**Kick-off: amphibious wheel-leg robot**

Our company runs shoreline trials for clients who want to know how small vehicles cope between dry ground and open water. We build our own field equipment, and now need a radio-controlled amphibious robot on sprawling wheel-legs. It must roll on land, swim, and run across the water's surface. The pilot watches from the bank, so it carries no payload. We'll build ten a year.

What the trials ask:

- Sprawl adjustable by radio from flat to 25°, without stopping.
- 0.067 N m to the wheel-legs of each side together, continuously.
- 3 m/s on hard ground and 1.2 m/s on water.
- At most 350 g ready to run, so that it can be launched with one hand.
- Packed flat, it fits a case of 300 × 300 × 120 mm inside.
- It floats with its motors off, in fresh water with silt in it.
- A caught wheel-leg must not break the drive, and a lost signal must stop it.

It must use the packs that we already own and charge: three-cell lithium polymer, 11.1 V, 450 mAh, 48 × 24 × 18 mm, with an XT30 plug. A robot left switched on must not ruin its pack. One person changes the pack at the waterside with one hand tool.

Parts and bought items should stay under €450 a robot. Our prototype shop makes and assembles it. There is no money for moulds, and one technician does the assembly at a bench.

---

## Three surfaces, one mass limit

Running on water sets the real mass limit. The blades then carry everything, and I estimate their peak lift at 300 to 320 g, still to be tested. So I aim well below the 350 g allowed. The mass budget is 246 g without floats. With floats, leads and solid printed walls I expect about 300 g, and size the loads for that.

- Drive: 0.067 N m a side.
- Sprawl: as the blades lift the robot, half of 300 g acts about 87 mm outside each hinge, and the arm's own 50 g about 60 mm: 1.47 × 87 − 0.49 × 60 = 98 N mm. With the blades' drag I take 110 N mm an arm, or 220 N mm for both.
- Floating: 300 cm³ of displacement.

## Blades that are also wheels

| Question | Chosen | Alternative | Why it loses |
|---|---|---|---|
| Running gear | Four propellers whose tips roll on land | Wheels plus two driven water propellers | Two more 11 g motors alone make 322 g, above the estimated lift |
| Motors | One per arm, geared to both propellers | One per propeller with a single 9:40 stage | 5.9 mN m × 4.44 = 26 mN m before losses; each propeller needs 33.5 |
| Sprawl | One servo, two push rods | A servo per arm | 16 g more, and the arms can tilt unequally |
| Buoyancy | Two blown-up ice-pop tubes, 8 g, about 190 cm³ | The same volume in a printed hull | Even a cube of 1.4 mm PLA weighs about 34 g |

The propellers are 90 mm across. Their axes lie 61 mm outside hinges that are 53 mm apart, so the flat width is 2 × (26.5 + 61 + 45) = 265 mm. Blades of 120 mm would give 295 mm and leave no padding in the case. The floats set the length, also 265 mm.

Each propeller has four 1.5 mm blades that steepen from 40° at the root to 65° at the tip. The tip's 15 mm radius is what rolls. The right arm carries left-hand propellers and the left arm right-hand ones.

## From 32,000 rpm to a blade

The motor is a bought 2,900 rpm/V outrunner. At its rated 2.1 A it gives 3.29 mN m/A × (2.1 − 0.3) A = 5.9 mN m. If the train passes 70%, the ratio must be at least 16.2. Pairs of 9:40 and 12:45 give 16.67 and 0.069 N m a side. Speed under that load is 2,900 × (11.1 − 1.05) / 16.67 = 1,749 rpm, which I rate at 1,700.

Two idlers carry the drive out to each propeller, 71.75 mm from the motor. One idler would leave only 8.5 mm between the blade circles and a 98.5 mm wheelbase.

A caught blade can take the whole motor's torque. The speed controller is set to 2.5 A: 3.29 × 2.5 × 16.67 = 137 N mm, or 12 N at the 11.25 mm pitch radius. On 3 mm acetal faces that is 12 / (3 × 0.5 × 0.32) = 25 MPa, where 0.32 is the form factor of teeth thinned for backlash.

The stem runs in two polymer bushes, 9.1 mm apart between centres. The upper one takes about 2.4 N from the ground's push on a blade and 1.2 N from the tooth force, 3.6 N in all: 3.6 / (6 × 2.4) MPa × 0.53 m/s = 0.13 MPa m/s, against 0.4 allowed. A stainless sleeve gives them a hard journal, and the upper bush's flange takes the lift.

## One servo tilts both arms

The horn's balls stand 11 mm from its axis, and 47 mm rods run to a bracket on each arm. The linkage repeats when turned by half a turn, so both arms tilt alike. The leverage is worst with the arms flat: the rod has a 10.0 mm lever at the horn and 23.7 mm at the hinge, so the servo gives 220 × 10.0 / 23.7 = 93 N mm. I rate it at 150, half its stall torque. At 25° the rod lies nearly in line with the horn, and 33 N mm holds the pose.

Each arm turns on one 3 mm axle. Two carbon braces, 26 mm to either side of the central link, end in eyes on the same axle and widen the hinge.

## Keeping the tub dry and level

The lid squeezes a 2 mm sponge gasket to 1.3 mm, set by spigots. A sponge ring seals the servo, slit silicone bungs seal the motor leads, and a boot seals the switch. A print leaks through its pores, so the tub gets 80 µm of epoxy paint. So do the lid's outside and its servo opening down to the seal, where spray would seep in: about 7,000 mm² × 0.08 mm × 1.2 mg/mm³ = 0.7 g.

The tub displaces 44 × 100 × 29.8 mm = 131 cm³ up to the lid's joint. With the tubes that is about 320 cm³, before the submerged blades help. The float holder slides on rails and clicks into three notches, 5 mm apart, because the floats' place sets the trim.

## How each piece is made

| Pieces | Material | Process | What it asks of the shape |
|---|---|---|---|
| Tub, lid | PLA | Filament printing | Tub on its floor, lid on its side |
| Arms, propellers, float holder, brackets, eyes, wire covers | PA12 | Nylon powder printing | Openings that let powder out; fits finished afterwards |
| Motor and compound pinions | Brass C360 | Turned, hobbed | Straight bores, teeth open at the ends |
| Compound wheels, idlers, output gears | Acetal | Turned, hobbed | Bore and blank in one holding |
| Hinge axles | Aluminium 6061-T6 | Turned | Plain rod, tapped ends |
| Stem sleeves | Stainless 304 | Sawn tube | One cross hole |
| Gasket, servo seal, bungs | Foam; silicone | Cut from sheet | Flat outlines |
| Power board | FR4 | Circuit board | 20 mm hole square |

At ten a year and €450, moulds are out. The motors, servo, radio, both controllers, ball links, bushes, pins and floats are bought.

## Leads and the pack

Three leads per motor leave through a notch in the lid, loop over the hinge and run in a duct to the motor. The lid lifts off them. The pack lies in the bow. Its XT30 socket hangs on a pigtail, so the plug is parted by hand above the tub.

The power board holds a 10 A fuse, a 5 V supply and a cut-off transistor worked by the stern switch and a voltage detector. The speed controller stands on it on one four-pin and one three-pin header, so it seats one way round only.

## Building it, and opening it at the waterside

1. Press the bushes into the arm, slide the greased gears in through its windows, and press in their pins.
2. Slide the motor in sideways, so that its pinion rolls into mesh. Push up the propellers and cross-pin them.
3. Glue on braces, eyes and cover, and screw on the bracket.
4. Hang the arms on their axles; fit switch, boards, bungs and pack.
5. Close the lid with its servo, then fit horn, rods, holder and floats.

To change the pack, snap off the two upper ball links, undo four lid screws with a 2 mm key, and open the strap.

## Check against the brief

- **Ten a year, no moulds:** met.
- **Sprawl 0 to 25° without stopping:** met on water; the rods give 0 to 26°. Missed on land: the floats hang lower than the blades of a flat arm, and touch the ground under about 15°. Before release they must give way to shorter floats before the bow and behind the stern, which end higher than a flat arm's blades, 29 mm below the hinges; room, trim and buoyancy are still to be worked out, and it may cost mass that running on water can't spare. Even then a quite flat arm won't drive on land, because the inner and outer halves of each blade circle push against each other; the least sprawl that still rolls must be measured and agreed with the trials team. There is no brake, so the servo holds the pose under power.
- **0.067 N m a side:** not shown: 0.069 is a 3% margin that rests on the assumed 70%. The train's loss must be measured; if less than 68% gets through, the ratio must rise.
- **3 m/s on land:** to be tested. At 1,700 rpm and about 35 mm the tips make 6 m/s before slip.
- **1.2 m/s on water, and running on it:** to be tested. At 300 g there is almost no lift to spare; if it falls short, tub and arms must lose mass.
- **350 g:** about 300 g estimated; to be weighed.
- **Case:** met, 265 × 265 × 93 mm flat, or 271 mm long with the floats in their last notch. The shorter floats must keep within the case's 300 mm too.
- **Floats at rest:** not shown: with the floats under the tub, 320 cm³ is only 7% over an estimated 300 g. To be worked out from the weighed mass, and again for the floats at bow and stern, and trim to be tested. The holder must go into its last notch for swimming. In the first, I estimate only 2 mm of freeboard with flat arms.
- **Silt and water:** to be tested. The motors run wet and unsealed; the arms drain. Epoxy paint closes the pores of tub and lid. The servo's shaft and case seam stand above the lid unsealed, and need seals or a waterproof servo.
- **Caught blade:** missed if the blade stops dead. The motor's torque puts 25 MPa on the teeth, but the spinning rotor adds a shock that this leaves out: 5 g at about 7 mm and 29,000 rpm hold about 1 J, which 137 N mm takes over a full turn to absorb. A slipping coupling must replace the rigid cross pin at each output gear, and be tested.
- **Lost signal:** the receiver has a fail-safe; to be tested.
- **Our packs:** met; the bed takes 48 × 24 × 18 mm and the socket an XT30. The board drops all loads under 9.8 V, or 3.27 V a cell against the 3.0 V that harms it, and the 26 µA left take 19 mAh a month; to be tested.
- **Pack change with one tool:** met, though four screws and two links are slow.
- **€450:** not costed; the parts list must be priced before release. Printed pieces, hobby units and ice-pop tubes serve it.

One more weak spot: the M2 threads leave only 0.5 mm of wall in the hinge axles. A safe tightening torque must be found, or the screws go down to M1.6.

The model still has the long floats under the tub.

design.py (build123d, millimetres) builds the pieces and their assembly, and ends with product, the parts list, where each made piece names the folder of its shop programs. Its other words: bodies: what moves as one, the first standing still; joins: how the copies of a body hold; joints: a tree, each at 0 in the pose drawn; flexible: thin and springy; loops: pins that close a linkage; couples: gears, screws, belts and cables; cables: drawn only; order: each copy with the way it comes from, and how far; show: about six seconds of the product at work; in_place: wound, tied or threaded where it sits; yearly: how many are made in a year; spec: the ratings, loads, sizes and flows of such a product; turn: leaves its place by turning; drives: what moves each axis; balances: it walks, flies, swims or balances. Part 1 of 3:

FILE: design.py
"""An amphibious robot that rolls on, swims with and runs on four sprawled propellers."""

import math
from functools import cache

from build123d import *

# The hull's pieces are built about the point midway between the hinges, under the servo's shaft; the bow is -y.
# An arm's pieces are built about its hinge: x outward, z up when the arm is level.

SPRAWL = 25
HORN_TURN, HORN_SWING = 8, (-14, 71)
HINGE_X, HINGE_Z = 26.5, 67.4
BLADE_TURN = {("right", "front"): -23, ("right", "rear"): -3, ("left", "front"): 0, ("left", "rear"): 0}

# Tub
TUB_W, TUB_L, TUB_Y = 44, 100, 3.5
TUB_TOP, TUB_BOTTOM, TUB_WALL = 6, -24.5, 1.4
BOW, STERN, FLOOR = TUB_Y - TUB_L / 2, TUB_Y + TUB_L / 2, TUB_BOTTOM + TUB_WALL
HATCH_W, HATCH_L, DECK_T = 33, 92, 2
LEDGE_R, LEDGE_ABOVE, LEDGE_BELOW = 3.5, 25, 30
SLOT_PLAY = 0.3
RAIL_OUT, RAIL_T, RAIL_PITCH, RAIL_Y = 4, 1.4, 3.8, (-17, 49)
AXLE_D, AXLE_BORE, AXLE_CLEAR, AXLE_SINK = 3, 3.3, 3.5, 1.8
AXLE_L = TUB_L - 2 * AXLE_SINK
AXLE_THREAD = 7
SWITCH_Z, SWITCH_D, SWITCH_HOLE, SWITCH_WALL, SWITCH_BODY, SWITCH_LUGS = -17, 5, 5.2, 2, (8.2, 5.2, 7.5), 2.5  # M5 bushing of a sub-miniature toggle
SWITCH_THREAD, BOOT_NUT, BOOT_L = 5, 3.2, 9.5

# Lid, gasket and cable bungs
LID_W, LID_L, LID_R, LID_WALL, LID_ROOF = 39, 97, 2, 2, 1.4
GASKET_T, GASKET_GAP, GASKET_SEAT = 2, 1.3, TUB_TOP - 0.7
LID_BOTTOM, LID_TOP = GASKET_SEAT + GASKET_GAP, 13.5
LID_SCREWS = [(x, TUB_Y + y) for x in (-14, 14) for y in (-44, 44)]
LID_SINK, BOSS_R, SPIGOT_D = 0.8, 4.1, 5
LID_INSERT_D, LID_INSERT_DEPTH, POST_INSERT_D, POST_INSERT_DEPTH = 4, 7, 3, 6.5
NOTCH_W, NOTCH_H = 11, 5.2
NOTCH_X, NOTCH_WALL = 15.1, 2.3
GLAND_X, GLAND_W, GLAND_L, GLAND_R, GLAND_PASS, GLAND_FLOOR = 18, 5.2, 10.4, 1.5, (4.4, 8.6), 1.4
BUNG_T, BUNG_SQUEEZE, BUNG_BORE, BUNG_SLIT = 3, 0.11, 1.5, 0.2
BUNG_Z = GASKET_SEAT - 0.3 - BUNG_T
LEAD_D, LEAD_PITCH = 1.6, 3
AERIAL_X, AERIAL_Z, AERIAL_D = -5, 9.4, 0.8
WIRE_SEAL_D, WIRE_SEAL_L, WIRE_SEAL_SEAT = 4, 5, 3.4
WELL_W, WELL_L, WELL_BOTTOM, RIB_T, RIB_ENDS = 17.2, 32, 3.5, 1.6, 38.5
SEAL_T, SEAL_SQUEEZE, SEAL_Z, SEAL_LIP = 4, 0.33, WELL_BOTTOM + 1.2, 0.8

# Servo, horn and push rods
SERVO_W, SERVO_L, SERVO_Y = 12, 22.8, -5.5
SERVO_BOTTOM, SERVO_SEAM, LUG_BOTTOM, LUG_TOP, SERVO_TOP, TOWER_TOP = -1.2, 17.5, 19.3, 21.7, 24.2, 28.2
LUG_L, LUG_HOLES = 32.6, (SERVO_Y - 13.6, SERVO_Y + 13.6)
SERVO_NOTCH_W, SERVO_NOTCH_L = 3.4, 1.6
SPLINE_D, SPLINE_TOP = 4.8, 31.5
HORN_R, HORN_T, HORN_TOP = 11, 2, 33
BALL_D, BALL_FOOT, BALL_NECK, BALL_LINK_L, STUD_L = 5, 4.6, 3, 22, 20

# Arm
BEAM_X, BEAM_W, BEAM_BOTTOM, BEAM_TOP, BEAM_WALL = 61, 27, -3.5, 6.5, 1.3
PILLAR_W, WINDOW_PAST = 3, 2.5
HOOD_W, HOOD_TOP, HOOD_ROOF, HOOD_KNEE, HOOD_NOSE, NOSE_W = 21.6, 20, 1.6, 58.5, 44, 11
LINK_W, LINK_BOTTOM, LINK_TOP = 10, -3, 6
KNUCKLE_W, KNUCKLE_R = 12, 4
PAD_X, PAD_L, PAD_W = 15.5, 11, 19
DUCT_W, DUCT_FLOOR, DUCT_ROOF, MOUTH_X, PLUG_SLOT_W, PLUG_SLOT_X = 5.4, -1.4, 3.4, 3.4, 4.4, (5, 32)
COVER_W, COVER_T, COVER_SINK, COVER_X, COVER_TOP = 7.2, 1, 0.6, 22, 17
BRACE_Y, BRACE_Z, BRACE_D, BRACE_X = 26, 2, 3, (6, 46)
SOCKET_X, EYE_W, EYE_L, EYE_R, EYE_HEEL, EYE_GUSSET = 37, 6, 17.5, 3.7, 0.5, 8
GLUE_PLAY, LEAD_IN = 0.2, 0.3
SIZING = 0.06  # holes that fit are printed this much under their drill
STEM_BOSS_D, STEM_BOSS_H, PIN_BOSS_H, HOOD_BLEND = 11, 1.8, 0.5, 0.8
DRAIN_D, NEST_H = 12, 1.2
# Plain polymer bushes 6 x 7 for a 6 h9 shaft, in H7 seats
BUSH_D, BUSH_BORE, BUSH_PRESS, LOWER_BUSH_L, UPPER_BUSH_L, FLANGE_D, FLANGE_T = 7, 6.05, 0.03, 3, 2.4, 11, 0.5

# Lever bracket
LEVER_H, LEVER_TOP, LEVER_W, LEVER_FOOT = 15.5, 19.5, 6, 3.5
LEVER_SCREWS = [(x, y) for x in (-2.8, 2.8) for y in (-6.7, 6.7)]
LEVER_SEAT, LEVER_PILOT, KEY_W, KEY_H = 4, 1.3, 5, 1

# Gear train, 9:40 and 12:45 with two idlers: 16.67 to 1. Heights count from the gears' lower faces. Teeth
MODULE, PRESSURE_ANGLE, SHIFT, BACKLASH = 0.5, 20, 0.3, 0.1
MOTOR_TEETH, WHEEL_TEETH, PINION_TEETH, GEAR_TEETH = 9, 40, 12, 45
RATIO = WHEEL_TEETH / MOTOR_TEETH * GEAR_TEETH / PINION_TEETH
SET_OUT = 0.05  # on the centres at motor and stems, so that their play doesn't bottom the teeth
COMPOUND_Y = MODULE * (MOTOR_TEETH + WHEEL_TEETH) / 2 + SET_OUT
INNER_Y = COMPOUND_Y + MODULE * ((PINION_TEETH + GEAR_TEETH) / 2 + SHIFT)
OUTER_Y = INNER_Y + MODULE * GEAR_TEETH
STEM_Y = OUTER_Y + MODULE * GEAR_TEETH + SET_OUT
END_PLAY = 0.2
GEAR_Z, GEAR_H = BEAM_BOTTOM + BEAM_WALL + END_PLAY, BEAM_TOP - BEAM_BOTTOM - 2 * (BEAM_WALL + END_PLAY)
RIM_Z, FACE_W, WHEEL_FACE, PINION_H = 0.4, 3, 2.4, 3.9
WHEEL_H = GEAR_H - PINION_H - END_PLAY
OUTPUT_H = BEAM_TOP - UPPER_BUSH_L - END_PLAY - GEAR_Z
PIN_D, PIN_L, PIN_SEAT, GEAR_BORE = 2, 12, 1.97, 2.03  # ISO 2338 m6 pins, pressed in flush with the lower bosses
PIN_Z = BEAM_BOTTOM - 2 * PIN_BOSS_H
IDLER_HUB_D, WHEEL_HUB_D, OUTPUT_HUB_D = 5, 7.5, 9
SPIGOT_BORE, SPIGOT_PRESS = 4.5, 0.05
LIGHTENING_D, LIGHTENING_R, LIGHTENING_N = 4.6, 6.9, 6
CROSS_PIN_D, CROSS_PIN_L, CROSS_PIN_Z = 1.5, 8, 4.4
MOTOR_PINION_Z, MOTOR_PINION_H, MOTOR_PINION_BORE = 3, 4.2, 1.98

# Motor
MOTOR_D, MOTOR_L, MOTOR_BASE, MOTOR_BASE_D, MOTOR_SHAFT_D, MOTOR_SCREW_R = 18, 12, 3, 16.4, 2, 6
MOTOR_HOLE = 2.03  # reamed in the gear pins' jig: its three M2 screws centre the motor within 0.07
VOLTS, MOTOR_KV, MOTOR_OHMS, IDLE_AMPS, RATED_AMPS, LIMIT_AMPS, TRAIN_EFFICIENCY = 11.1, 2900, 0.5, 0.3, 2.1, 2.5, 0.7
MOTOR_Z = HOOD_TOP - HOOD_ROOF
MOTOR_SCREWS = [(MOTOR_SCREW_R * math.cos(math.radians(a)), MOTOR_SCREW_R * math.sin(math.radians(a))) for a in (60, 180, 300)]

# Propeller
BLADES, BLADE_T, BLADE_H, ROOT_H = 4, 1.5, 20, 14.5
BLADE_REACH, BLADE_OFFSET, BLADE_Z = 43.5, 17.5, -29
ROOT_ANGLE, TIP_ANGLE, TIP_R, CROWN_R, HEEL_R = 40, 65, 15, 5, 7
STEM_D, HUB_D = 5.4, 8
SLEEVE_D, SLEEVE_WALL, STEM_SEAT, COLLAR_D, COLLAR_Z = 6, 0.3, 6.03, 7, BEAM_BOTTOM - STEM_BOSS_H - 0.3
ROOT_SWELL = [(2.2, 2, 3.1), (5, 4.6, 2.9), (9, 7.5, 2.2), (15, 7.5, 0.9)]  # distance from the hub, half width, thickness

# Floats and their holder
FLOAT_D, FLOAT_L, FLOAT_WALL, FLOAT_X, FLOAT_BOW = 24, 265, 0.25, 12.5, -121
FLOAT_CONE, FLOAT_NECK, FLOAT_BEAD, FLOAT_SEAL, NECK_D = 197, 235, 241, 252, 8
WAIST_D, WAIST_BLEND = 22.5, 7
HOLDER_Y, HOLDER_L, HOLDER_BLEND, CRADLE_BORE, CRADLE_W, CRADLE_T, CLIP_T = 6.5, 13, 4, 23.4, 4.5, 1.5, 1.6
LINER_BORE, LINER_T, LINER_W, CLIP_PLAY = 22.4, 0.8, 3.5, 0.2
FINGER_W, FINGER_L, FINGER_SLIT, FINGER_NOSE = 9, 13, 0.6, 4
DETENT_Y, DETENT_H, TRIM_STEP, TRIM_NOTCHES = 5.5, 0.7, 5, 3
FLOAT_Z = TUB_BOTTOM - CLIP_PLAY - CRADLE_T - CRADLE_BORE / 2

# Battery and boards
BATTERY_W, BATTERY_L, BATTERY_H = 24, 48, 18
BATTERY_Y, BATTERY_Z = BOW + TUB_WALL + 0.4 + BATTERY_L / 2, FLOOR + 1.4
STRAP_Y, STRAP_W, STRAP_T, FENCE_T, FENCE_H, STOP_H = -25, 10, 1, 1.5, 11.6, 1.5
FENCE_OUT = BATTERY_W / 2 + 0.2 + FENCE_T
STACK_Y, STACK_PITCH, POST_D, POST_TOP = 25.5, 20, 6, -15.5
STACK_HOLES = [(x * STACK_PITCH / 2, y * STACK_PITCH / 2) for x in (-1, 1) for y in (-1, 1)]
CONTROLLER_W, CONTROLLER_T, SPACER_H, SPACER_THREAD, TAPE_T = 27, 1.2, 6, 4.5, 1
BOARD_W, BOARD_FRONT, BOARD_REAR, BOARD_T, TONGUE_W, TONGUE_END = 32, -13.5, 18.5, 1.6, 16, 25.5
BOARD_Z = POST_TOP + CONTROLLER_T + SPACER_H
BOARD_TOP = BOARD_Z + BOARD_T
DRIVER_W, DRIVER_L, DRIVER_Y, DRIVER_T = 15, 19, 16, 1
HEADER_PITCH, HEADER_H, HEADER_Y = 2.54, 2.5, (9.2, 22.8)
HEADER_WAYS = (4, 3)  # supply and signals: unlike, so that the speed controller goes on one way round only
RECEIVER_W, RECEIVER_L, RECEIVER_H, RECEIVER_Y = 13, 18, 3.5, 33
INLET_AT, INLET_PITCH, INLET_HOLE, SUPPLY_D = (-8.1, 0), 4.6, 1.15, 1.8  # the battery pigtail's holes, for 20 AWG silicone wire
SERVO_SOCKET_AT, CONTROLLER_SOCKET_AT, RECEIVER_SOCKET_AT, SWITCH_SOCKET_AT = (0, -10.2), (-12.7, 0), (-12, 16.3), (12, 16.3)
# Sockets: length, width, height, and how far the plug stands out
XT30, JST_PH3, MOTOR_PLUG = (10.2, 5.2, 13.1, 7), (7.9, 4.5, 6, 2), (7.6, 3.4, 4, 2.2)
XT30_X, XT30_Y, XT30_Z, XT30_PITCH = FENCE_OUT + XT30[1] / 2, STRAP_Y - STRAP_W / 4, BATTERY_Z + XT30[0] / 2, 5  # the left fence keeps it off the pack
SUPPLY_X = (BATTERY_W / 2 + GLAND_X - LEAD_D / 2) / 2  # its leads pass between the pack and the motor's leads
JST_SH2, JST_SH3, JST_SH7 = [(ways + 2, 2.9, 4.3, 1.5) for ways in (2, 3, 7)]
PLUG_GRIP, SOCKET_WALL = 0.04, 0.5
MOTOR_PLUG_Y, MOTOR_PLUG_Z = DRIVER_Y - DRIVER_L / 2 + SOCKET_WALL + MOTOR_PLUG[0] / 2, HEADER_H + DRIVER_T + SOCKET_WALL + MOTOR_PLUG[1] / 2

ON_BASE = (Align.CENTER, Align.CENTER, Align.MIN)
HANGING = (Align.CENTER, Align.CENTER, Align.MAX)
AFT = (0, 1, 0)


def level(z):
    return Plane.XY.offset(z)


def station(y):
    """The cross-section at y, drawn in x and z."""
    return Plane.XZ.offset(-y)


def polar(r, degrees):
    return r * math.cos(math.radians(degrees)), r * math.sin(math.radians(degrees))


def turned(points):
    """A half section of (radius, z), to be revolved about z."""
    with BuildSketch(Plane.XZ) as half:
        with BuildLine():
            Polyline(*points, close=True)
        make_face()
    return half.sketch


def lead_in(bore, *mouths, size=LEAD_IN):
    """Chamfers the mouths of bores in the piece that is being built; each mouth's z points out of the piece."""
    with Locations(*mouths):
        Cone(bore / 2 - size, bore / 2 + size, 2 * size, align=HANGING, mode=Mode.SUBTRACT)


def top_and_bottom(height):
    """The mouths of a bore along z."""
    return [Pos(0, 0, height), Rot(180, 0, 0)]


def both_ends(x, y, length):
    """The mouths of a bore along y."""
    return [Location((x, y + end * length / 2, 0), (-90 * end, 0, 0)) for end in (-1, 1)]


# ---------------------------------------------------------------- hull


def notch_walls():
    """The plan of the walls round the lid's two cable notches, and of the deck under them."""
    with BuildSketch() as walls:
        with GridLocations(2 * (NOTCH_X - NOTCH_WALL) + LID_W / 2, 0, 2, 1):
            RectangleRounded(LID_W / 2, NOTCH_W + 2 * NOTCH_WALL, NOTCH_WALL)
    return walls.sketch


def notches():
    with BuildSketch() as plan:
        with GridLocations(2 * NOTCH_X + LID_W / 2, 0, 2, 1):
            RectangleRounded(LID_W / 2, NOTCH_W, 0.5)
    return plan.sketch


def hatch():
    """The tub's opening, which leaves a pad at each lid screw and at each cable gland."""
    with BuildSketch() as opening:
        with Locations((0, TUB_Y)):
            Rectangle(HATCH_W, HATCH_L)
        for x, y in LID_SCREWS:
            with Locations((x + math.copysign(BOSS_R, x), y + math.copysign(BOSS_R, y))):
                RectangleRounded(4 * BOSS_R, 4 * BOSS_R, BOSS_R, mode=Mode.SUBTRACT)
        add(notch_walls(), mode=Mode.SUBTRACT)
    return opening.sketch


def make_tub():
    side = TUB_W / 2
    with BuildPart() as tub:
        with BuildSketch(station(BOW)) as section:
            with BuildLine():
                upper, lower = polar(LEDGE_R, 90 - LEDGE_ABOVE), polar(LEDGE_R, LEDGE_BELOW - 90)
                shoulder = [(HINGE_X + x, z) for x, z in (upper, (LEDGE_R, 0), lower)]
                rim = shoulder[0][0] - (TUB_TOP - upper[1]) / math.tan(math.radians(LEDGE_ABOVE))
                foot = lower[1] - (shoulder[2][0] - side) * math.tan(math.radians(LEDGE_BELOW))
                Polyline(shoulder[0], (rim, TUB_TOP), (0, TUB_TOP), (0, TUB_BOTTOM), (side - 1, TUB_BOTTOM))
                RadiusArc((side - 1, TUB_BOTTOM), (side, TUB_BOTTOM + 1), -1)
                Polyline((side, TUB_BOTTOM + 1), (side, foot), shoulder[2])
                ThreePointArc(*shoulder)
            make_face()
            mirror(about=Plane.YZ)
        extrude(amount=TUB_L, dir=AFT)
        chamfer(tub.edges().filter_by(Plane.XZ), 0.4)
        with BuildSketch(level(FLOOR)):
            with Locations((0, TUB_Y)):
                RectangleRounded(TUB_W - 2 * TUB_WALL, TUB_L - 2 * TUB_WALL, 1.5)
        extrude(amount=TUB_TOP - DECK_T - FLOOR, mode=Mode.SUBTRACT)
        with BuildSketch(level(TUB_TOP)):
            add(hatch())
        extrude(amount=-DECK_T, mode=Mode.SUBTRACT)
        with BuildSketch(level(GASKET_SEAT)):
            with Locations((0, TUB_Y)):
                RectangleRounded(LID_W + 0.4, LID_L + 0.4, LID_R)
        extrude(amount=GASKET_T, mode=Mode.SUBTRACT)
        # Corner bosses for the lid's inserts
        with BuildSketch(level(TUB_TOP - DECK_T)):
            for x, y in LID_SCREWS:
                with Locations((x + math.copysign(BOSS_R, x), y + math.copysign(BOSS_R, y))):
                    RectangleRounded(4 * BOSS_R, 4 * BOSS_R, BOSS_R)
            with Locations((0, TUB_Y)):
                Rectangle(TUB_W - TUB_WALL, TUB_L - TUB_WALL, mode=Mode.INTERSECT)
        extrude(amount=-7)
        with Locations(*[(x, y, GASKET_SEAT) for x, y in LID_SCREWS]):
            Cylinder((LID_INSERT_D - SIZING) / 2, LID_INSERT_DEPTH, align=HANGING, mode=Mode.SUBTRACT)
        # A gland for each motor's leads, outside the gasket: a closed pocket for the bung, over a slot that passes the plug
        with BuildSketch(level(TUB_TOP - DECK_T)):
            add(notch_walls())
            Rectangle(TUB_W - TUB_WALL, TUB_L, mode=Mode.INTERSECT)
        extrude(amount=BUNG_Z - GLAND_FLOOR - TUB_TOP + DECK_T)
        for x in (-GLAND_X, GLAND_X):
            for z, flare in ((BUNG_Z, 0), (BUNG_Z + BUNG_T, 0), (GASKET_SEAT, LEAD_IN), (TUB_TOP, LEAD_IN)):
                with BuildSketch(level(z)):
                    with Locations((x, 0)):
                        RectangleRounded(GLAND_W + 2 * flare, GLAND_L + 2 * flare, GLAND_R + flare)
            loft(ruled=True, mode=Mode.SUBTRACT)
            with BuildSketch(level(BUNG_Z)):
                with Locations((x, 0)):
                    RectangleRounded(*GLAND_PASS, 0.5)
            extrude(amount=-GLAND_FLOOR, mode=Mode.SUBTRACT)
        # Seat of the power switch in the stern, with two cheeks that keep it from turning
        wide, high, _ = SWITCH_BODY
        with Locations(Location((0, STERN - SWITCH_WALL, SWITCH_Z), (-90, 0, 0))):
            with Locations((0, (SWITCH_Z - FLOOR - high) / 2, SWITCH_WALL - TUB_WALL)):
                Box(wide + 0.4 + 2 * FENCE_T, SWITCH_Z - FLOOR + high, SWITCH_WALL, align=HANGING)
            Box(wide + 0.4, 2 * (SWITCH_Z - FLOOR), SWITCH_WALL, align=HANGING, mode=Mode.SUBTRACT)
            Cylinder((SWITCH_HOLE - SIZING) / 2, SWITCH_WALL, align=ON_BASE, mode=Mode.SUBTRACT)
        # Hinge bores, and the slots for each arm's link and two brace eyes
        with BuildSketch(station(BOW)):
            with Locations((-HINGE_X, 0), (HINGE_X, 0)):
                Circle((AXLE_BORE - SIZING) / 2)
        extrude(amount=TUB_L, dir=AFT, mode=Mode.SUBTRACT)
        with BuildSketch(station(-BRACE_Y)):  # the inner lugs lie beyond a drill's reach, and are printed wider
            with Locations((-HINGE_X, 0), (HINGE_X, 0)):
                Circle(AXLE_CLEAR / 2)
        extrude(amount=2 * BRACE_Y, dir=AFT, mode=Mode.SUBTRACT)
        for y in (BOW, STERN - AXLE_SINK):
            with BuildSketch(station(y)):
                with Locations((-HINGE_X, 0), (HINGE_X, 0)):
                    Circle(2.1)
            extrude(amount=AXLE_SINK, dir=AFT, mode=Mode.SUBTRACT)
        for y, width in ((-BRACE_Y, EYE_W), (0, KNUCKLE_W), (BRACE_Y, EYE_W)):
            with Locations((-side - 5, y), (side + 5, y)):
                Box(10, width + 2 * SLOT_PLAY, 16, mode=Mode.SUBTRACT)
            lead_in(AXLE_BORE, *[mouth * Rot(180, 0, 0) for x in (-HINGE_X, HINGE_X) for mouth in both_ends(x, y, width + 2 * SLOT_PLAY)])
        # Twin rails for the float holder
        for z in (TUB_BOTTOM, TUB_BOTTOM + RAIL_PITCH):
            with BuildSketch(level(z)):
                with Locations((0, sum(RAIL_Y) / 2)):
                    RectangleRounded(TUB_W + 2 * RAIL_OUT, RAIL_Y[1] - RAIL_Y[0], RAIL_OUT + 1)
                Rectangle(TUB_W - 2 * TUB_WALL, 2 * TUB_L, mode=Mode.SUBTRACT)
            extrude(amount=RAIL_T)
        # Notches for the holder's bead, under a keel. For swimming it is set in the last one, which brings the buoyancy under the centre of mass
        with Locations((0, HOLDER_Y + DETENT_Y + TRIM_STEP * (TRIM_NOTCHES - 1) / 2, FLOOR)):
            Box(FINGER_W + 3, TRIM_STEP * TRIM_NOTCHES, DETENT_H + 0.1, align=ON_BASE)
        with BuildSketch(Plane.YZ):
            with Locations(*[(HOLDER_Y + DETENT_Y + k * TRIM_STEP, TUB_BOTTOM) for k in range(TRIM_NOTCHES)]):
                RegularPolygon(DETENT_H + 0.1, 4)
        extrude(amount=FINGER_W / 2 + 0.5, both=True, mode=Mode.SUBTRACT)
        # Battery bed against the bow, a low stop behind it, and fences with a tunnel for the strap
        fence_x = FENCE_OUT - FENCE_T / 2
        with Locations((0, BATTERY_Y, FLOOR)):
            with GridLocations(BATTERY_W - 10, 0, 2, 1):
                Box(FENCE_T, BATTERY_L - 4, BATTERY_Z - FLOOR, align=ON_BASE)
            with Locations((0, (BATTERY_L + FENCE_T) / 2 + 0.4)):
                Box(BATTERY_W - 6, FENCE_T, BATTERY_Z - FLOOR + STOP_H, align=ON_BASE)
        with Locations((-fence_x, STRAP_Y, FLOOR), (fence_x, STRAP_Y, FLOOR)):
            Box(FENCE_T, STRAP_W + 8, FENCE_H, align=ON_BASE)
        with Locations((0, STRAP_Y, FLOOR)):
            Box(2 * fence_x + 3, STRAP_W + 1, BATTERY_Z - FLOOR, align=ON_BASE, mode=Mode.SUBTRACT)
        # Posts on the 20 x 20 flight controller pattern
        with Locations(*[(x, STACK_Y + y, POST_TOP) for x, y in STACK_HOLES]):
            Cylinder(POST_D / 2, POST_TOP - FLOOR, align=HANGING)
            Cylinder((POST_INSERT_D - SIZING) / 2, POST_INSERT_DEPTH, align=HANGING, mode=Mode.SUBTRACT)
    return tub.part


def make_lid():
    under_roof = LID_TOP - LID_ROOF
    with BuildPart() as lid:
        with BuildSketch(level(LID_BOTTOM)):
            with Locations((0, TUB_Y)):
                RectangleRounded(LID_W, LID_L, LID_R)
        extrude(amount=LID_TOP - LID_BOTTOM)
        chamfer(lid.edges().group_by(Axis.Z)[-1], 0.6)
        with BuildSketch(level(LID_BOTTOM)):
            with Locations((0, TUB_Y)):
                Rectangle(LID_W - 2 * LID_WALL, LID_L - 2 * LID_WALL)
            for x, y in LID_SCREWS:
                with Locations((x + math.copysign(BOSS_R, x), y + math.copysign(BOSS_R, y))):
                    RectangleRounded(4 * BOSS_R, 4 * BOSS_R, BOSS_R, mode=Mode.SUBTRACT)
            add(notch_walls(), mode=Mode.SUBTRACT)
        extrude(amount=under_roof - LID_BOTTOM, mode=Mode.SUBTRACT)
        # The cable notches are closed at the back: the rim runs on behind them, and the lid lifts off the leads
        with BuildSketch(level(LID_BOTTOM)):
            add(notches())
        extrude(amount=NOTCH_H, mode=Mode.SUBTRACT)
        # Two ribs keep the lid flat on its gasket, and form a well round the servo
        with BuildSketch(Plane.YZ.offset(WELL_W / 2)):
            fore, aft, half = SERVO_Y - WELL_L / 2 - RIB_T, SERVO_Y + WELL_L / 2 + RIB_T, (LID_L - LID_WALL) / 2
            Polygon((TUB_Y - half, under_roof), (TUB_Y - half, LID_BOTTOM), (TUB_Y - RIB_ENDS, LID_BOTTOM), (fore, WELL_BOTTOM), (aft, WELL_BOTTOM),
                    (TUB_Y + RIB_ENDS, LID_BOTTOM), (TUB_Y + half, LID_BOTTOM), (TUB_Y + half, under_roof), align=None)
        mirror(extrude(amount=RIB_T, dir=(1, 0, 0)), about=Plane.YZ)
        with Locations((0, SERVO_Y, WELL_BOTTOM)):
            with GridLocations(0, WELL_L + RIB_T, 1, 2):
                Box(WELL_W, RIB_T, under_roof - WELL_BOTTOM, align=ON_BASE)
            with GridLocations(WELL_W - SEAL_LIP, 0, 2, 1):  # lips above and below the servo's seal
                Box(SEAL_LIP, WELL_L, under_roof - WELL_BOTTOM, align=ON_BASE)
        with Locations((0, SERVO_Y, SEAL_Z)):
            Box(WELL_W, WELL_L, SEAL_T, align=ON_BASE, mode=Mode.SUBTRACT)
        # Spigots that set the gasket's squeeze
        with Locations(*[(x, y, GASKET_SEAT) for x, y in LID_SCREWS]):
            Cylinder(SPIGOT_D / 2, GASKET_GAP, align=ON_BASE)
        with Locations(*[(x, y, LID_TOP) for x, y in LID_SCREWS]):
            CounterBoreHole(1.65, 3.05, LID_SINK)
        # Servo collar and its two posts
        with Locations((0, SERVO_Y, LID_TOP)):
            Box(SERVO_W + 2.2, SERVO_L + 1, SERVO_SEAM - LID_TOP, align=ON_BASE)
        with BuildSketch(level(LID_TOP)):
            with Locations((0, SERVO_Y)):
                RectangleRounded(SERVO_W + 2.8, LUG_L + 1, 1)
                Rectangle(LID_W, SERVO_L + 0.4, mode=Mode.SUBTRACT)
        extrude(amount=LUG_BOTTOM - LID_TOP)
        with Locations((0, SERVO_Y, LID_BOTTOM)):
            Box(SERVO_W + 0.4, SERVO_L + 0.4, 20, align=ON_BASE, mode=Mode.SUBTRACT)
            with Locations((0, SERVO_L / 2 + 0.2)):  # way for the servo's lead, covered by its lug
                Box(SERVO_NOTCH_W, 2 * SERVO_NOTCH_L, 20, align=ON_BASE, mode=Mode.SUBTRACT)
        with Locations(*[(0, y, LUG_BOTTOM) for y in LUG_HOLES]):
            Hole(1.1)
        # Boss for the aerial's seal
        rear = TUB_Y + LID_L / 2 - LID_WALL
        with Locations((AERIAL_X, rear - WIRE_SEAL_L / 2, LID_BOTTOM)):
            Box(WELL_W + 2 * AERIAL_X, WIRE_SEAL_L, under_roof - LID_BOTTOM, align=ON_BASE)
        with Locations(Location((AERIAL_X, rear, AERIAL_Z), (-90, 0, 0))):
            Cylinder(WIRE_SEAL_SEAT / 2, WIRE_SEAL_L, align=HANGING, mode=Mode.SUBTRACT)
            Cylinder(AERIAL_D, LID_WALL, align=ON_BASE, mode=Mode.SUBTRACT)
        lead_in(WIRE_SEAL_SEAT, Location((AERIAL_X, rear - WIRE_SEAL_L, AERIAL_Z), (90, 0, 0)))
    return lid.part


def make_gasket():  # closed-cell sponge
    with BuildPart() as gasket:
        with BuildSketch():
            with Locations((0, TUB_Y)):
                RectangleRounded(LID_W, LID_L, LID_R)
            add(hatch(), mode=Mode.SUBTRACT)
            add(notches(), mode=Mode.SUBTRACT)
            with Locations(*LID_SCREWS):
                Circle(SPIGOT_D / 2 + 0.1, mode=Mode.SUBTRACT)
        extrude(amount=GASKET_T)
    return gasket.part


def make_servo_seal():  # sponge between the servo's case and the lid's well, inboard of the servo's screws
    extra_w, extra_l = [gap / 2 * SEAL_SQUEEZE / (1 - SEAL_SQUEEZE) for gap in (WELL_W - SERVO_W, WELL_L - SERVO_L)]
    with BuildPart() as seal:
        with BuildSketch():
            RectangleRounded(WELL_W + extra_w, WELL_L + extra_l, 0.5)
            RectangleRounded(SERVO_W - extra_w, SERVO_L - extra_l, 0.5, mode=Mode.SUBTRACT)
        extrude(amount=SEAL_T)
    return seal.part


def make_cable_bung():  # soft silicone, slit to go round the finished leads; it is bedded in sealant, and its pocket squeezes the slits shut
    wide, long = GLAND_W / (1 - BUNG_SQUEEZE), GLAND_L / (1 - BUNG_SQUEEZE)
    with BuildPart() as bung:
        with BuildSketch():
            RectangleRounded(wide, long, GLAND_R)
            with GridLocations(0, LEAD_PITCH, 1, 3):
                Circle(BUNG_BORE / 2, mode=Mode.SUBTRACT)
                Rectangle(wide, BUNG_SLIT, align=(Align.MIN, Align.CENTER), mode=Mode.SUBTRACT)
        extrude(amount=BUNG_T)
    return bung.part


def make_hinge_axle():
    r = AXLE_D / 2
    with BuildPart() as axle:
        Cylinder(r, AXLE_L, align=ON_BASE)
        chamfer(axle.edges().filter_by(GeomType.CIRCLE), 0.2)
        Cylinder(1, AXLE_THREAD, align=ON_BASE, mode=Mode.SUBTRACT)
        Cylinder(0.8, AXLE_THREAD + 1.5, align=ON_BASE, mode=Mode.SUBTRACT)
        with Locations((0, 0, AXLE_L)):
            Cylinder(1, AXLE_THREAD, align=HANGING, mode=Mode.SUBTRACT)
            Cylinder(0.8, AXLE_THREAD + 1.5, align=HANGING, mode=Mode.SUBTRACT)
    return axle.part


def make_float_holder():
    wall, rail, r = TUB_W / 2 + CLIP_PLAY, TUB_W / 2 + RAIL_OUT, CRADLE_BORE / 2
    out, top, bottom = rail + CLIP_PLAY + CLIP_T, TUB_BOTTOM + RAIL_PITCH + RAIL_T + CLIP_T, TUB_BOTTOM - CLIP_PLAY - CLIP_T
    root, rings = DETENT_Y - FINGER_L, [Location((x, 0, FLOAT_Z), (90, 0, 0)) for x in (-FLOAT_X, FLOAT_X)]
    with BuildPart() as holder:
        with BuildSketch(station(-HOLDER_L / 2)):  # two closed rings, each braced up to its clip
            with Locations((FLOAT_X, FLOAT_Z)):
                Circle(r + CRADLE_T)
            Polygon((wall, bottom), (wall, FLOAT_Z - 2), (FLOAT_X + r + CRADLE_T - 0.3, FLOAT_Z - 2), (out, bottom), align=None)
            mirror(about=Plane.YZ)
        extrude(amount=HOLDER_L, dir=AFT)
        with BuildSketch(Plane.YZ) as side_view:  # they narrow under the clips
            with Locations((0, bottom)):
                Rectangle(HOLDER_L, top - bottom, align=(Align.CENTER, Align.MIN))
                Rectangle(CRADLE_W, 2 * FLOAT_D, align=(Align.CENTER, Align.MAX))
            fillet(side_view.vertices().filter_by(lambda v: abs(v.X) < CRADLE_W and v.Y > FLOAT_Z), HOLDER_BLEND)
        extrude(amount=TUB_W, both=True, mode=Mode.INTERSECT)
        with BuildSketch(level(bottom)):  # bridge under the tub's floor, slit to a spring finger
            Rectangle(2 * wall, HOLDER_L)
            with Locations((0, root)):
                RectangleRounded(2 * FLOAT_X, 2 * FINGER_NOSE, 2)
                with GridLocations(FINGER_W + FINGER_SLIT, 0, 2, 1):
                    Rectangle(FINGER_SLIT, 2 * FINGER_L, align=(Align.CENTER, Align.MIN), mode=Mode.SUBTRACT)
        extrude(amount=CLIP_T)
        with BuildSketch(Plane.YZ):  # its bead has 45 degree ramps, and leaves a notch at about 8 N
            with Locations((DETENT_Y, TUB_BOTTOM - CLIP_PLAY)):
                RegularPolygon(DETENT_H + CLIP_PLAY, 4)
        extrude(amount=FINGER_W / 2, both=True)
        with Locations(*rings):
            Cylinder(r, CRADLE_W, mode=Mode.SUBTRACT)
            Cylinder(LINER_BORE / 2 + LINER_T, LINER_W, mode=Mode.SUBTRACT)  # groove for the liner
        with Locations(*[ring * Rot(turn, 0, 0) * Pos(0, 0, CRADLE_W / 2) for ring in rings for turn in (0, 180)]):
            Cylinder(FLOAT_D / 2, HOLDER_L, align=ON_BASE, mode=Mode.SUBTRACT)
        with BuildSketch(station(-HOLDER_L / 2)):  # clips that straddle the twin rails
            with Locations(((wall + out) / 2, (top + bottom) / 2)):
                Rectangle(out - wall, top - bottom)
            with Locations(*[(wall, TUB_BOTTOM + k * RAIL_PITCH + RAIL_T / 2) for k in (0, 1)]):
                Rectangle(2 * RAIL_OUT, RAIL_T + 2 * CLIP_PLAY, mode=Mode.SUBTRACT)
            mirror(about=Plane.YZ)
        extrude(amount=HOLDER_L, dir=AFT)
        chamfer(holder.edges().filter_by(Plane.XZ).filter_by(lambda e: abs(e.center().Y + HOLDER_L / 2) < 0.01 and wall + 1 < abs(e.center().X) < rail and TUB_BOTTOM - 1 < e.center().Z < top - 1), LEAD_IN)
    return holder.part


def make_float():
    """An ice-pop tube along z: round bottom, the waist that the holder's ring pinches in, cone, neck with its bead, and the flat heat seal."""
    r, neck, waist, ring = FLOAT_D / 2, NECK_D / 2, WAIST_D / 2, HOLDER_Y - FLOAT_BOW
    fore, aft, straight = ring - CRADLE_W / 2, ring + CRADLE_W / 2, ((0, 1), (0, 1))
    with BuildPart() as tube:
        for wall, mode in ((0, Mode.ADD), (FLOAT_WALL, Mode.SUBTRACT)):
            with BuildSketch(Plane.XZ):
                with BuildLine():
                    RadiusArc((0, wall), (r - wall, r), wall - r)
                    Line((r - wall, r), (r - wall, fore - WAIST_BLEND))
                    Spline((r - wall, fore - WAIST_BLEND), (waist - wall, fore), tangents=straight)
                    Line((waist - wall, fore), (waist - wall, aft))
                    Spline((waist - wall, aft), (r - wall, aft + WAIST_BLEND), tangents=straight)
                    Line((r - wall, aft + WAIST_BLEND), (r - wall, FLOAT_CONE))
                    Spline((r - wall, FLOAT_CONE), (neck - wall, FLOAT_NECK), tangents=straight, tangent_scalars=(0.6, 0.6))
                    Polyline((neck - wall, FLOAT_NECK), (neck - wall, FLOAT_SEAL - 5), (0, FLOAT_SEAL - 5), (0, wall))
                make_face()
            revolve(axis=Axis.Z, mode=mode)
            with BuildSketch(level(FLOAT_SEAL - 5)):
                Circle(neck - wall)
            with BuildSketch(level(FLOAT_SEAL + 2 - 10 * wall)):
                Ellipse(5.3 - 3 * wall, 0.4 + wall)
            loft(mode=mode)
        with Locations((0, 0, FLOAT_BEAD)):
            Torus(neck + 0.3, 0.45)
        with BuildSketch(Plane.XZ):
            with Locations((0, (FLOAT_SEAL + FLOAT_L) / 2)):
                RectangleRounded(16, FLOAT_L - FLOAT_SEAL, 5.5)
        extrude(amount=0.5, both=True)
        with Locations(*[Location((0, face * 0.5, FLOAT_L - 5.5), (90, 0, 0)) for face in (-1, 1)]):  # the sealing jaws' dimples
            with GridLocations(2.4, 2.4, 5, 3):
                Cylinder(0.6, 0.4, mode=Mode.SUBTRACT)
        for start, stop in ((r, fore - WAIST_BLEND), (aft + WAIST_BLEND, FLOAT_CONE)):  # the mould's seams
            with Locations((0, 0, start + 1)):
                with PolarLocations(r, 2, 5):
                    Box(0.3, 0.5, stop - start - 2, align=ON_BASE)
    return tube.part


# ---------------------------------------------------------------- arm


def hood_plan(wall):
    outer = BEAM_X + BEAM_W / 2
    with BuildSketch() as plan:
        with BuildLine():
            half = [(outer, HOOD_W / 2 - wall), (HOOD_KNEE + 0.2 * wall, HOOD_W / 2 - wall), (HOOD_NOSE + wall, NOSE_W / 2 - 0.7 * wall)]
            Polyline(*half, *[(x, -y) for x, y in reversed(half)], close=True)
        make_face()
        fillet(plan.vertices().group_by(Axis.X)[1], 10 - wall)
    return plan.sketch


def cover_room(play):
    """The wire cover: a strip along the link that turns up the hood's nose."""
    half = COVER_W / 2 + play
    with BuildPart() as strip:
        with BuildSketch(level(LINK_TOP - COVER_SINK)):
            with Locations((COVER_X + COVER_W / 2, 0)):
                Circle(half)
                Rectangle(HOOD_NOSE + COVER_SINK - COVER_X - COVER_W / 2, 2 * half, align=(Align.MIN, Align.CENTER))
        extrude(amount=COVER_T)
        with BuildSketch(Plane.YZ.offset(HOOD_NOSE + COVER_SINK)):
            with Locations((0, COVER_TOP - COVER_W / 2)):
                Circle(half)
                Rectangle(2 * half, COVER_TOP - COVER_W / 2 - LINK_TOP, align=(Align.CENTER, Align.MAX))
        extrude(amount=-COVER_T)
    return strip.part


def make_wire_cover():
    return cover_room(0)

def make_arm():
    outer, inner = BEAM_X + BEAM_W / 2, BEAM_X - BEAM_W / 2
    floor, ceiling = BEAM_BOTTOM + BEAM_WALL, BEAM_TOP - BEAM_WALL
    pins = [(BEAM_X, end * y) for y in (COMPOUND_Y, INNER_Y, OUTER_Y) for end in (-1, 1)]
    stems = [(BEAM_X, end * STEM_Y) for end in (-1, 1)]
    with BuildPart() as hood:
        with BuildSketch(level(BEAM_BOTTOM)):
            add(hood_plan(0))
        extrude(amount=HOOD_TOP - BEAM_BOTTOM)
        fillet(hood.edges().filter_by_position(Axis.Z, BEAM_TOP, HOOD_TOP).filter_by(lambda e: e.center().X < outer - 0.1 and (e.center().Z > HOOD_TOP - 0.1 or e.center().X < HOOD_NOSE + 0.1)), 0.8)
    with BuildPart() as arm:
        # Gear beam and motor hood
        with BuildSketch(level(BEAM_BOTTOM)):
            with Locations((BEAM_X, 0)):
                SlotCenterToCenter(2 * STEM_Y, BEAM_W, rotation=90)
        extrude(amount=BEAM_TOP - BEAM_BOTTOM)
        chamfer(arm.edges().filter_by(Plane.XY), 0.3)
        add(hood.part)
        fillet(arm.edges().filter_by_position(Axis.Z, BEAM_TOP, BEAM_TOP).filter_by(lambda e: abs(e.position_at(0.5).Y) < HOOD_W / 2 + 0.1), HOOD_BLEND)
        # Central link, bracket pad and hinge knuckle
        with BuildSketch(level(LINK_BOTTOM)) as plan:
            with Locations((PAD_X, 0)):
                RectangleRounded(PAD_L, PAD_W, 2)
                Rectangle(inner - PAD_X, LINK_W, align=(Align.MIN, Align.CENTER))
            fillet(plan.vertices().filter_by(lambda v: abs(v.X - PAD_X - PAD_L / 2) < 0.1 and abs(v.Y) < LINK_W / 2 + 0.1), 2)
        extrude(amount=LINK_TOP - LINK_BOTTOM)
        with BuildSketch(station(-KNUCKLE_W / 2)):
            with BuildLine():
                back, under = polar(KNUCKLE_R, 115), polar(KNUCKLE_R, -85)
                Polyline(back, (MOUTH_X, LINK_TOP), (PAD_X, LINK_TOP), (PAD_X, LINK_BOTTOM), (PAD_X - PAD_L / 2, LINK_BOTTOM), under)
                ThreePointArc(back, (-KNUCKLE_R, 0), under)
            make_face()
        extrude(amount=KNUCKLE_W, dir=AFT)
        # Brace sockets, and the bosses round stems and gear pins
        with Locations(*[Location((inner, y, BRACE_Z), (0, -90, 0)) for y in (-BRACE_Y, BRACE_Y)]):
            Cone(4.1, 2.9, inner - SOCKET_X, align=ON_BASE)
        with Locations(*[(x, y, BEAM_BOTTOM) for x, y in stems]):
            Cone(STEM_BOSS_D / 2 - 1, STEM_BOSS_D / 2, STEM_BOSS_H, align=HANGING)
        with Locations(*[(x, y, BEAM_BOTTOM) for x, y in pins]):
            Cone(1.9, 2.4, BEAM_BOTTOM - PIN_Z, align=HANGING)
        with Locations(*[(x, y, BEAM_TOP) for x, y in pins]):
            Cone(2.4, 1.9, PIN_BOSS_H, align=ON_BASE)
        # Gear room, its three windows, and the motor's room, open to the outer side
        with BuildSketch(level(floor)):
            with Locations((BEAM_X, 0)):
                SlotCenterToCenter(2 * STEM_Y, BEAM_W - 2 * BEAM_WALL, rotation=90)
                Rectangle(BEAM_W, 2 * (STEM_Y + WINDOW_PAST), align=(Align.MIN, Align.CENTER))
            with Locations(*[(outer, end * (INNER_Y + OUTER_Y) / 2) for end in (-1, 1)]):
                Rectangle(2 * BEAM_WALL, PILLAR_W, mode=Mode.SUBTRACT)
        extrude(amount=ceiling - floor, mode=Mode.SUBTRACT)
        with BuildSketch(level(floor)):
            add(hood_plan(BEAM_WALL))
        extrude(amount=MOTOR_Z - floor, mode=Mode.SUBTRACT)
        # Pads for the upper bushes, and a nest that stops the motor under its screw holes
        with Locations(*[(x, y, ceiling) for x, y in stems]):
            Cylinder(FLANGE_D / 2, UPPER_BUSH_L - FLANGE_T - BEAM_WALL, align=HANGING)
        with BuildSketch(level(MOTOR_Z)):
            add(hood_plan(BEAM_WALL / 2))
            with Locations((BEAM_X, 0)):
                Rectangle(BEAM_W, 2 * HOOD_W, align=(Align.MIN, Align.CENTER), mode=Mode.SUBTRACT)
                Circle(MOTOR_BASE_D / 2 + 0.15, mode=Mode.SUBTRACT)
                Rectangle(BEAM_W, DUCT_W + 1, mode=Mode.SUBTRACT)
        extrude(amount=-NEST_H)
        # Duct for the motor leads: a mouth on the knuckle, a tunnel under the pad, a trough under the cover
        with BuildSketch(station(-DUCT_W / 2)):
            with BuildLine():
                mouth_end, trough, nose = PAD_X - PAD_L / 2, COVER_X + 3, HOOD_NOSE + BEAM_WALL + 1
                Polyline((MOUTH_X, LINK_TOP + 1), (MOUTH_X, 2), (MOUTH_X + 3.4, DUCT_FLOOR), (nose, DUCT_FLOOR), (nose, COVER_TOP - 3), (HOOD_NOSE - 1, COVER_TOP - 3),
                         (trough, LINK_TOP + 1), (trough, DUCT_ROOF), (mouth_end + 1, DUCT_ROOF), (mouth_end, DUCT_ROOF + 1), (mouth_end, LINK_TOP + 1), close=True)
            make_face()
        extrude(amount=DUCT_W, dir=AFT, mode=Mode.SUBTRACT)
        add(cover_room(GLUE_PLAY), mode=Mode.SUBTRACT)
        with BuildSketch(level(LINK_BOTTOM - 1)):  # the tunnel is open below, so that the motor's plug passes on edge
            with Locations((sum(PLUG_SLOT_X) / 2, 0)):
                RectangleRounded(PLUG_SLOT_X[1] - PLUG_SLOT_X[0], PLUG_SLOT_W, 1)
        extrude(amount=1 - LINK_BOTTOM + 1, mode=Mode.SUBTRACT)
        # Holes
        with Locations(Location((0, 0, 0), (90, 0, 0))):
            Cylinder((AXLE_BORE - SIZING) / 2, KNUCKLE_W, mode=Mode.SUBTRACT)
        lead_in(AXLE_BORE, *both_ends(0, 0, KNUCKLE_W))
        with Locations(*[Location((BRACE_X[1], y, BRACE_Z), (0, -90, 0)) for y in (-BRACE_Y, BRACE_Y)]):
            Cylinder((BRACE_D + GLUE_PLAY) / 2, BRACE_X[1] - SOCKET_X, align=ON_BASE, mode=Mode.SUBTRACT)
        lead_in(BRACE_D + GLUE_PLAY, *[Location((SOCKET_X, y, BRACE_Z), (0, -90, 0)) for y in (-BRACE_Y, BRACE_Y)])
        with Locations(*pins):
            Cylinder(PIN_SEAT / 2, 2 * BEAM_TOP + 2, mode=Mode.SUBTRACT)
        with Locations(*stems):
            Cylinder(BUSH_D / 2, 2 * BEAM_TOP + 2, mode=Mode.SUBTRACT)
        lead_in(PIN_SEAT, *[Location((x, y, z), (180, 0, 0)) for x, y in pins for z in (PIN_Z, ceiling)])
        lead_in(BUSH_D, *[Location((x, y, z), (180, 0, 0)) for x, y in stems for z in (BEAM_BOTTOM - STEM_BOSS_H, BEAM_TOP - UPPER_BUSH_L + FLANGE_T)])
        with Locations((PAD_X, 0, LINK_TOP)):  # seat of the bracket's key
            Box(KEY_W + 0.3, KEY_W + 0.3, KEY_H + 0.2, align=HANGING, mode=Mode.SUBTRACT)
        # Drains under the meshes, through which a gear is nudged onto its axis
        with Locations(*[(BEAM_X, y, floor) for y in (-(STEM_Y + OUTER_Y) / 2 + 1.5, -(INNER_Y + OUTER_Y) / 2, 0, (INNER_Y + OUTER_Y) / 2, (STEM_Y + OUTER_Y) / 2 - 1.5)]):
            Cylinder(DRAIN_D / 2, BEAM_WALL, align=HANGING, mode=Mode.SUBTRACT)
        with Locations(*[(BEAM_X + x, y, HOOD_TOP) for x, y in MOTOR_SCREWS]):
            Cylinder(MOTOR_HOLE / 2, HOOD_ROOF, align=HANGING, mode=Mode.SUBTRACT)
        with Locations(*[(PAD_X + x, y, LINK_TOP) for x, y in LEVER_SCREWS]):
            Cylinder((LEVER_PILOT - SIZING) / 2, LINK_TOP - LINK_BOTTOM, align=HANGING, mode=Mode.SUBTRACT)
    return arm.part


def make_lever_bracket():
    with BuildPart() as bracket:
        with BuildSketch(Plane.YZ):
            with BuildLine():
                flank = [(PAD_W / 2, LEVER_FOOT + 1), (LEVER_W / 2 + 1.8, LEVER_FOOT + 4), (LEVER_W / 2, LEVER_H - 3)]
                Polyline(flank[2], (LEVER_W / 2, LEVER_TOP), (0, LEVER_TOP), (0, 0), (PAD_W / 2, 0), flank[0])
                ThreePointArc(*flank)
            make_face()
            mirror(about=Plane.YZ)
        extrude(amount=PAD_L / 2, both=True)
        fillet(bracket.edges().filter_by(Axis.Y).group_by(Axis.Z)[-1], 4)
        with BuildSketch():
            RectangleRounded(PAD_L, PAD_W, 2)
        extrude(amount=LEVER_TOP, mode=Mode.INTERSECT)
        Box(KEY_W, KEY_W, KEY_H, align=HANGING)  # locating key
        chamfer(bracket.edges().group_by(Axis.Z)[0], LEAD_IN)
        with Locations(Location((0, 0, LEVER_H), (90, 0, 0))):
            Cylinder(1.1, PAD_W, mode=Mode.SUBTRACT)
        with Locations(*[(x, y, LEVER_SEAT) for x, y in LEVER_SCREWS]):
            Cylinder(1.75, LEVER_H, align=ON_BASE, mode=Mode.SUBTRACT)
            Cylinder(0.9, LEVER_SEAT, align=HANGING, mode=Mode.SUBTRACT)
    return bracket.part


def make_brace_eye():
    r = EYE_W / 2 - 0.05
    with BuildPart() as eye:
        with Locations(Location((0, 0, 0), (90, 0, 0))):
            Cylinder(EYE_R, EYE_W)
        fillet(eye.edges().filter_by(GeomType.CIRCLE), 1.2)
        with BuildSketch(level(BRACE_Z)):  # the rod's socket, with a round heel over the hinge
            with BuildLine():
                RadiusArc((EYE_HEEL - r, 0), (EYE_HEEL, r), r)
                Polyline((EYE_HEEL, r), (EYE_L - 0.4, r), (EYE_L, r - 0.4), (EYE_L, 0), (EYE_HEEL - r, 0))
            make_face()
        revolve(axis=Axis((0, 0, BRACE_Z), (1, 0, 0)))
        with BuildSketch(Plane.YZ.offset(EYE_HEEL)):  # gusset under it
            with Locations((0, BRACE_Z)):
                RectangleRounded(2 * r - 0.2, BRACE_Z + EYE_R - 0.2, 1.4, align=(Align.CENTER, Align.MAX))
        with BuildSketch(Plane.YZ.offset(EYE_GUSSET)):
            with Locations((0, BRACE_Z)):
                RectangleRounded(2 * r - 0.6, 2 * r - 0.4, r - 0.6)
        loft()
        with Locations(Location((0, 0, 0), (90, 0, 0))):
            Cylinder((AXLE_BORE - SIZING) / 2, EYE_W, mode=Mode.SUBTRACT)
        with Locations(Location((BRACE_X[0], 0, BRACE_Z), (0, 90, 0))):
            Cylinder((BRACE_D + GLUE_PLAY) / 2, EYE_L, align=ON_BASE, mode=Mode.SUBTRACT)
        lead_in(AXLE_BORE, *both_ends(0, 0, EYE_W))
        lead_in(BRACE_D + GLUE_PLAY, Location((EYE_L, 0, BRACE_Z), (0, 90, 0)))
    return eye.part


def make_brace_rod():
    with BuildPart() as rod:
        Cylinder(BRACE_D / 2, BRACE_X[1] - BRACE_X[0], align=ON_BASE)
        chamfer(rod.edges().filter_by(GeomType.CIRCLE), 0.3)
    return rod.part


# ---------------------------------------------------------------- propellers


def blade_point(r, z):
    """A point of a left-hand blade along x. Its lower edge is straight, and it steepens from root to tip."""
    angle = ROOT_ANGLE + (TIP_ANGLE - ROOT_ANGLE) * r / BLADE_REACH
    return Vector(r, BLADE_OFFSET - z / math.tan(math.radians(angle)), BLADE_Z + z)


def blade_root():
    """The swelling that blends a blade into the hub."""
    drop = math.sin(math.radians(ROOT_ANGLE))
    with BuildPart() as swell:
        for distance, half, thick in ROOT_SWELL:
            r = distance / math.sqrt(2)
            z = ROOT_H - r * drop
            at = blade_point(r, z)
            outward, downward = (blade_point(r + 0.1, z) - at).normalized(), (blade_point(r, z - 0.1) - at).normalized()
            with BuildSketch(Plane(at, x_dir=outward - downward, z_dir=outward + downward)):
                Ellipse(half, thick / 2)
        loft()
    return swell.part


@cache
def blade():
    sheet = Face.make_surface_from_array_of_points([[blade_point(r, z) for r in range(-4, 50, 4)] for z in (-2, 6, 14, 22)])
    rise = math.degrees(math.atan2(BLADE_H - ROOT_H, BLADE_REACH - CROWN_R))
    crown = Vector(BLADE_REACH - CROWN_R, BLADE_H - CROWN_R) + Vector(*polar(CROWN_R, 90 + rise))
    with BuildPart() as outline:
        with BuildSketch(Plane.XZ.shift_origin((0, 0, BLADE_Z))):
            with BuildLine():
                Polyline(crown, (0, ROOT_H), (0, HEEL_R))
                RadiusArc((0, HEEL_R), (HEEL_R, 0), -HEEL_R)
                Line((HEEL_R, 0), (BLADE_REACH - TIP_R, 0))
                RadiusArc((BLADE_REACH - TIP_R, 0), (BLADE_REACH, TIP_R), -TIP_R)
                RadiusArc((BLADE_REACH, TIP_R), crown, -CROWN_R)
            make_face()
        extrude(amount=BLADE_REACH, both=True)
        Cylinder(STEM_D / 2 - 0.7, 3 * BLADE_REACH, mode=Mode.SUBTRACT)
    face = (sheet & outline.part).faces()[0]
    return (thicken(face, BLADE_T / 2, both=True, mode=Mode.PRIVATE).solid() + blade_root()).solid()


@cache
def make_left_hand_propeller():
    r, core, root, one = STEM_D / 2, (SLEEVE_D - GLUE_PLAY) / 2 - SLEEVE_WALL, BLADE_Z + ROOT_H, blade()
    with BuildPart() as propeller:
        # The collar under the sleeve stops the stem where the cross holes are level
        revolve(turned([(0, BEAM_TOP), (core - LEAD_IN, BEAM_TOP), (core, BEAM_TOP - LEAD_IN), (core, COLLAR_Z), (COLLAR_D / 2, COLLAR_Z), (COLLAR_D / 2, COLLAR_Z - 0.5), (r, COLLAR_Z - 1.5),
                        (r, root + 2.5), (HUB_D / 2, root - 1.5), (HUB_D / 2, root - 4), (1.5, root - 8), (0, root - 8)]), Axis.Z)
        with PolarLocations(0, BLADES):
            add(one)
        with Locations(Location((0, 0, GEAR_Z + CROSS_PIN_Z), (0, 90, 0))):
            Cylinder((CROSS_PIN_D - SIZING) / 2, STEM_D + 1, mode=Mode.SUBTRACT)
    return propeller.part


def make_right_hand_propeller():
    return mirror(make_left_hand_propeller(), about=Plane.XZ)


def make_stem_sleeve():  # the propeller's journal: drawn stainless tube, bonded on the printed stem with the cross holes in line
    with BuildPart() as tube:
        with BuildSketch(level(COLLAR_Z)):
            Circle(SLEEVE_D / 2)
            Circle(SLEEVE_D / 2 - SLEEVE_WALL, mode=Mode.SUBTRACT)
        extrude(amount=BEAM_TOP - COLLAR_Z)
        with Locations(Location((0, 0, GEAR_Z + CROSS_PIN_Z), (0, 90, 0))):
            Cylinder(CROSS_PIN_D / 2, SLEEVE_D + 1, mode=Mode.SUBTRACT)
    return tube.part


# ---------------------------------------------------------------- gears


def tip_diameter(count, shift=0):
    return MODULE * (count + 2 + 2 * shift)


def teeth(count, shift=0, backlash=0):
    """An involute gear's outline, with a tooth on +x."""
    alpha, pitch = math.radians(PRESSURE_ANGLE), MODULE * count / 2
    base, tip = pitch * math.cos(alpha), tip_diameter(count, shift) / 2
    root = tip - 2.25 * MODULE
    start = max(base, root)

    def half(r):
        a = math.acos(base / r)
        thick = MODULE * (math.pi / 2 + 2 * shift * math.tan(alpha)) - backlash
        return math.degrees(thick / (2 * pitch) + math.tan(alpha) - alpha - math.tan(a) + a)

    with BuildSketch() as outline:
        with BuildLine():
            for k in range(count):
                at = 360 * k / count
                for flank in (-1, 1):
                    ThreePointArc(*[polar(r, at + flank * half(r)) for r in (start, (start + tip) / 2, tip)])
                    if root < start:
                        Line(polar(root, at + flank * half(start)), polar(start, at + flank * half(start)))
                ThreePointArc(*[polar(tip, at + f * half(tip)) for f in (-1, 0, 1)])
                ThreePointArc(polar(root, at + half(start)), polar(root, at + 180 / count), polar(root, at + 360 / count - half(start)))
        make_face()
    return outline.sketch


@cache
def gear_web():
    with BuildSketch() as web:
        add(teeth(GEAR_TEETH, backlash=BACKLASH))
        with PolarLocations(LIGHTENING_R, LIGHTENING_N, 30):
            Circle(LIGHTENING_D / 2, mode=Mode.SUBTRACT)
    return web.sketch


def make_idler():
    web = gear_web()
    with BuildPart() as gear:
        with BuildSketch(level(RIM_Z)):
            add(web)
        extrude(amount=FACE_W)
        Cylinder(IDLER_HUB_D / 2, GEAR_H, align=ON_BASE)
        Hole(GEAR_BORE / 2)
        lead_in(GEAR_BORE, *top_and_bottom(GEAR_H))
    return gear.part


def make_output_gear():
    web = gear_web()
    with BuildPart() as gear:
        with BuildSketch(level(RIM_Z)):
            add(web)
        extrude(amount=FACE_W)
        Cylinder(OUTPUT_HUB_D / 2, OUTPUT_H, align=ON_BASE)
        Hole(STEM_SEAT / 2)
        lead_in(STEM_SEAT, *top_and_bottom(OUTPUT_H))
        with Locations(Location((0, 0, CROSS_PIN_Z), (0, 90, 0))):
            Cylinder(CROSS_PIN_D / 2, OUTPUT_HUB_D + 1, mode=Mode.SUBTRACT)
    return gear.part


def make_compound_pinion():
    with BuildPart() as pinion:
        with Locations((0, 0, PINION_H)):
            Cylinder((SPIGOT_BORE + SPIGOT_PRESS) / 2, GEAR_H - PINION_H, align=ON_BASE)  # the wheel's seat, knurled
        chamfer(pinion.edges().group_by(Axis.Z)[-1], 0.3)
        extrude(teeth(PINION_TEETH, SHIFT), PINION_H, dir=(0, 0, 1))
        Hole(GEAR_BORE / 2)
        lead_in(GEAR_BORE, *top_and_bottom(GEAR_H))
    return pinion.part


def make_compound_wheel():
    with BuildPart() as wheel:
        extrude(teeth(WHEEL_TEETH, -SHIFT, BACKLASH), WHEEL_FACE, dir=(0, 0, 1))
        Cylinder(WHEEL_HUB_D / 2, WHEEL_H, align=ON_BASE)
        Hole(SPIGOT_BORE / 2)
        lead_in(SPIGOT_BORE, *top_and_bottom(WHEEL_H))
    return wheel.part


def make_motor_pinion():
    with BuildPart() as pinion:
        extrude(teeth(MOTOR_TEETH, SHIFT), MOTOR_PINION_H, dir=(0, 0, 1))
        Hole(MOTOR_PINION_BORE / 2)
        lead_in(MOTOR_PINION_BORE, Pos(0, 0, MOTOR_PINION_H))
    return pinion.part


# ---------------------------------------------------------------- bought units


def make_motor_stator():
    """Base, bearing tube and nine wound poles of a 1306 outrunner, hanging from its mounting face."""
    with BuildPart() as stator:
        Cylinder(MOTOR_BASE_D / 2, MOTOR_BASE, align=HANGING)
        Cylinder(3, MOTOR_L - 1.4, align=HANGING)
        with BuildSketch(level(-MOTOR_BASE - 1)):
            with PolarLocations(4.6, 9):
                RectangleRounded(3.8, 2, 0.5)
        extrude(amount=-6)
        Hole(MOTOR_SHAFT_D / 2 + 0.02)
        with Locations(*MOTOR_SCREWS):
            Cylinder(1, MOTOR_BASE, align=HANGING, mode=Mode.SUBTRACT)
    return stator.part


def make_motor_rotor():
    r, shaft, tip = MOTOR_D / 2, MOTOR_SHAFT_D / 2, GEAR_Z + MOTOR_PINION_Z - MOTOR_Z
    with BuildPart() as rotor:
        revolve(turned([(0, -0.5), (shaft, -0.5), (shaft, 1.2 - MOTOR_L), (r - 2, 1.2 - MOTOR_L), (r - 2, -MOTOR_BASE - 0.6), (r, -MOTOR_BASE - 0.6),
                        (r, 0.6 - MOTOR_L), (r - 0.6, -MOTOR_L), (shaft, -MOTOR_L), (shaft, tip + 0.2), (shaft - 0.2, tip), (0, tip)]), Axis.Z)
    return rotor.part
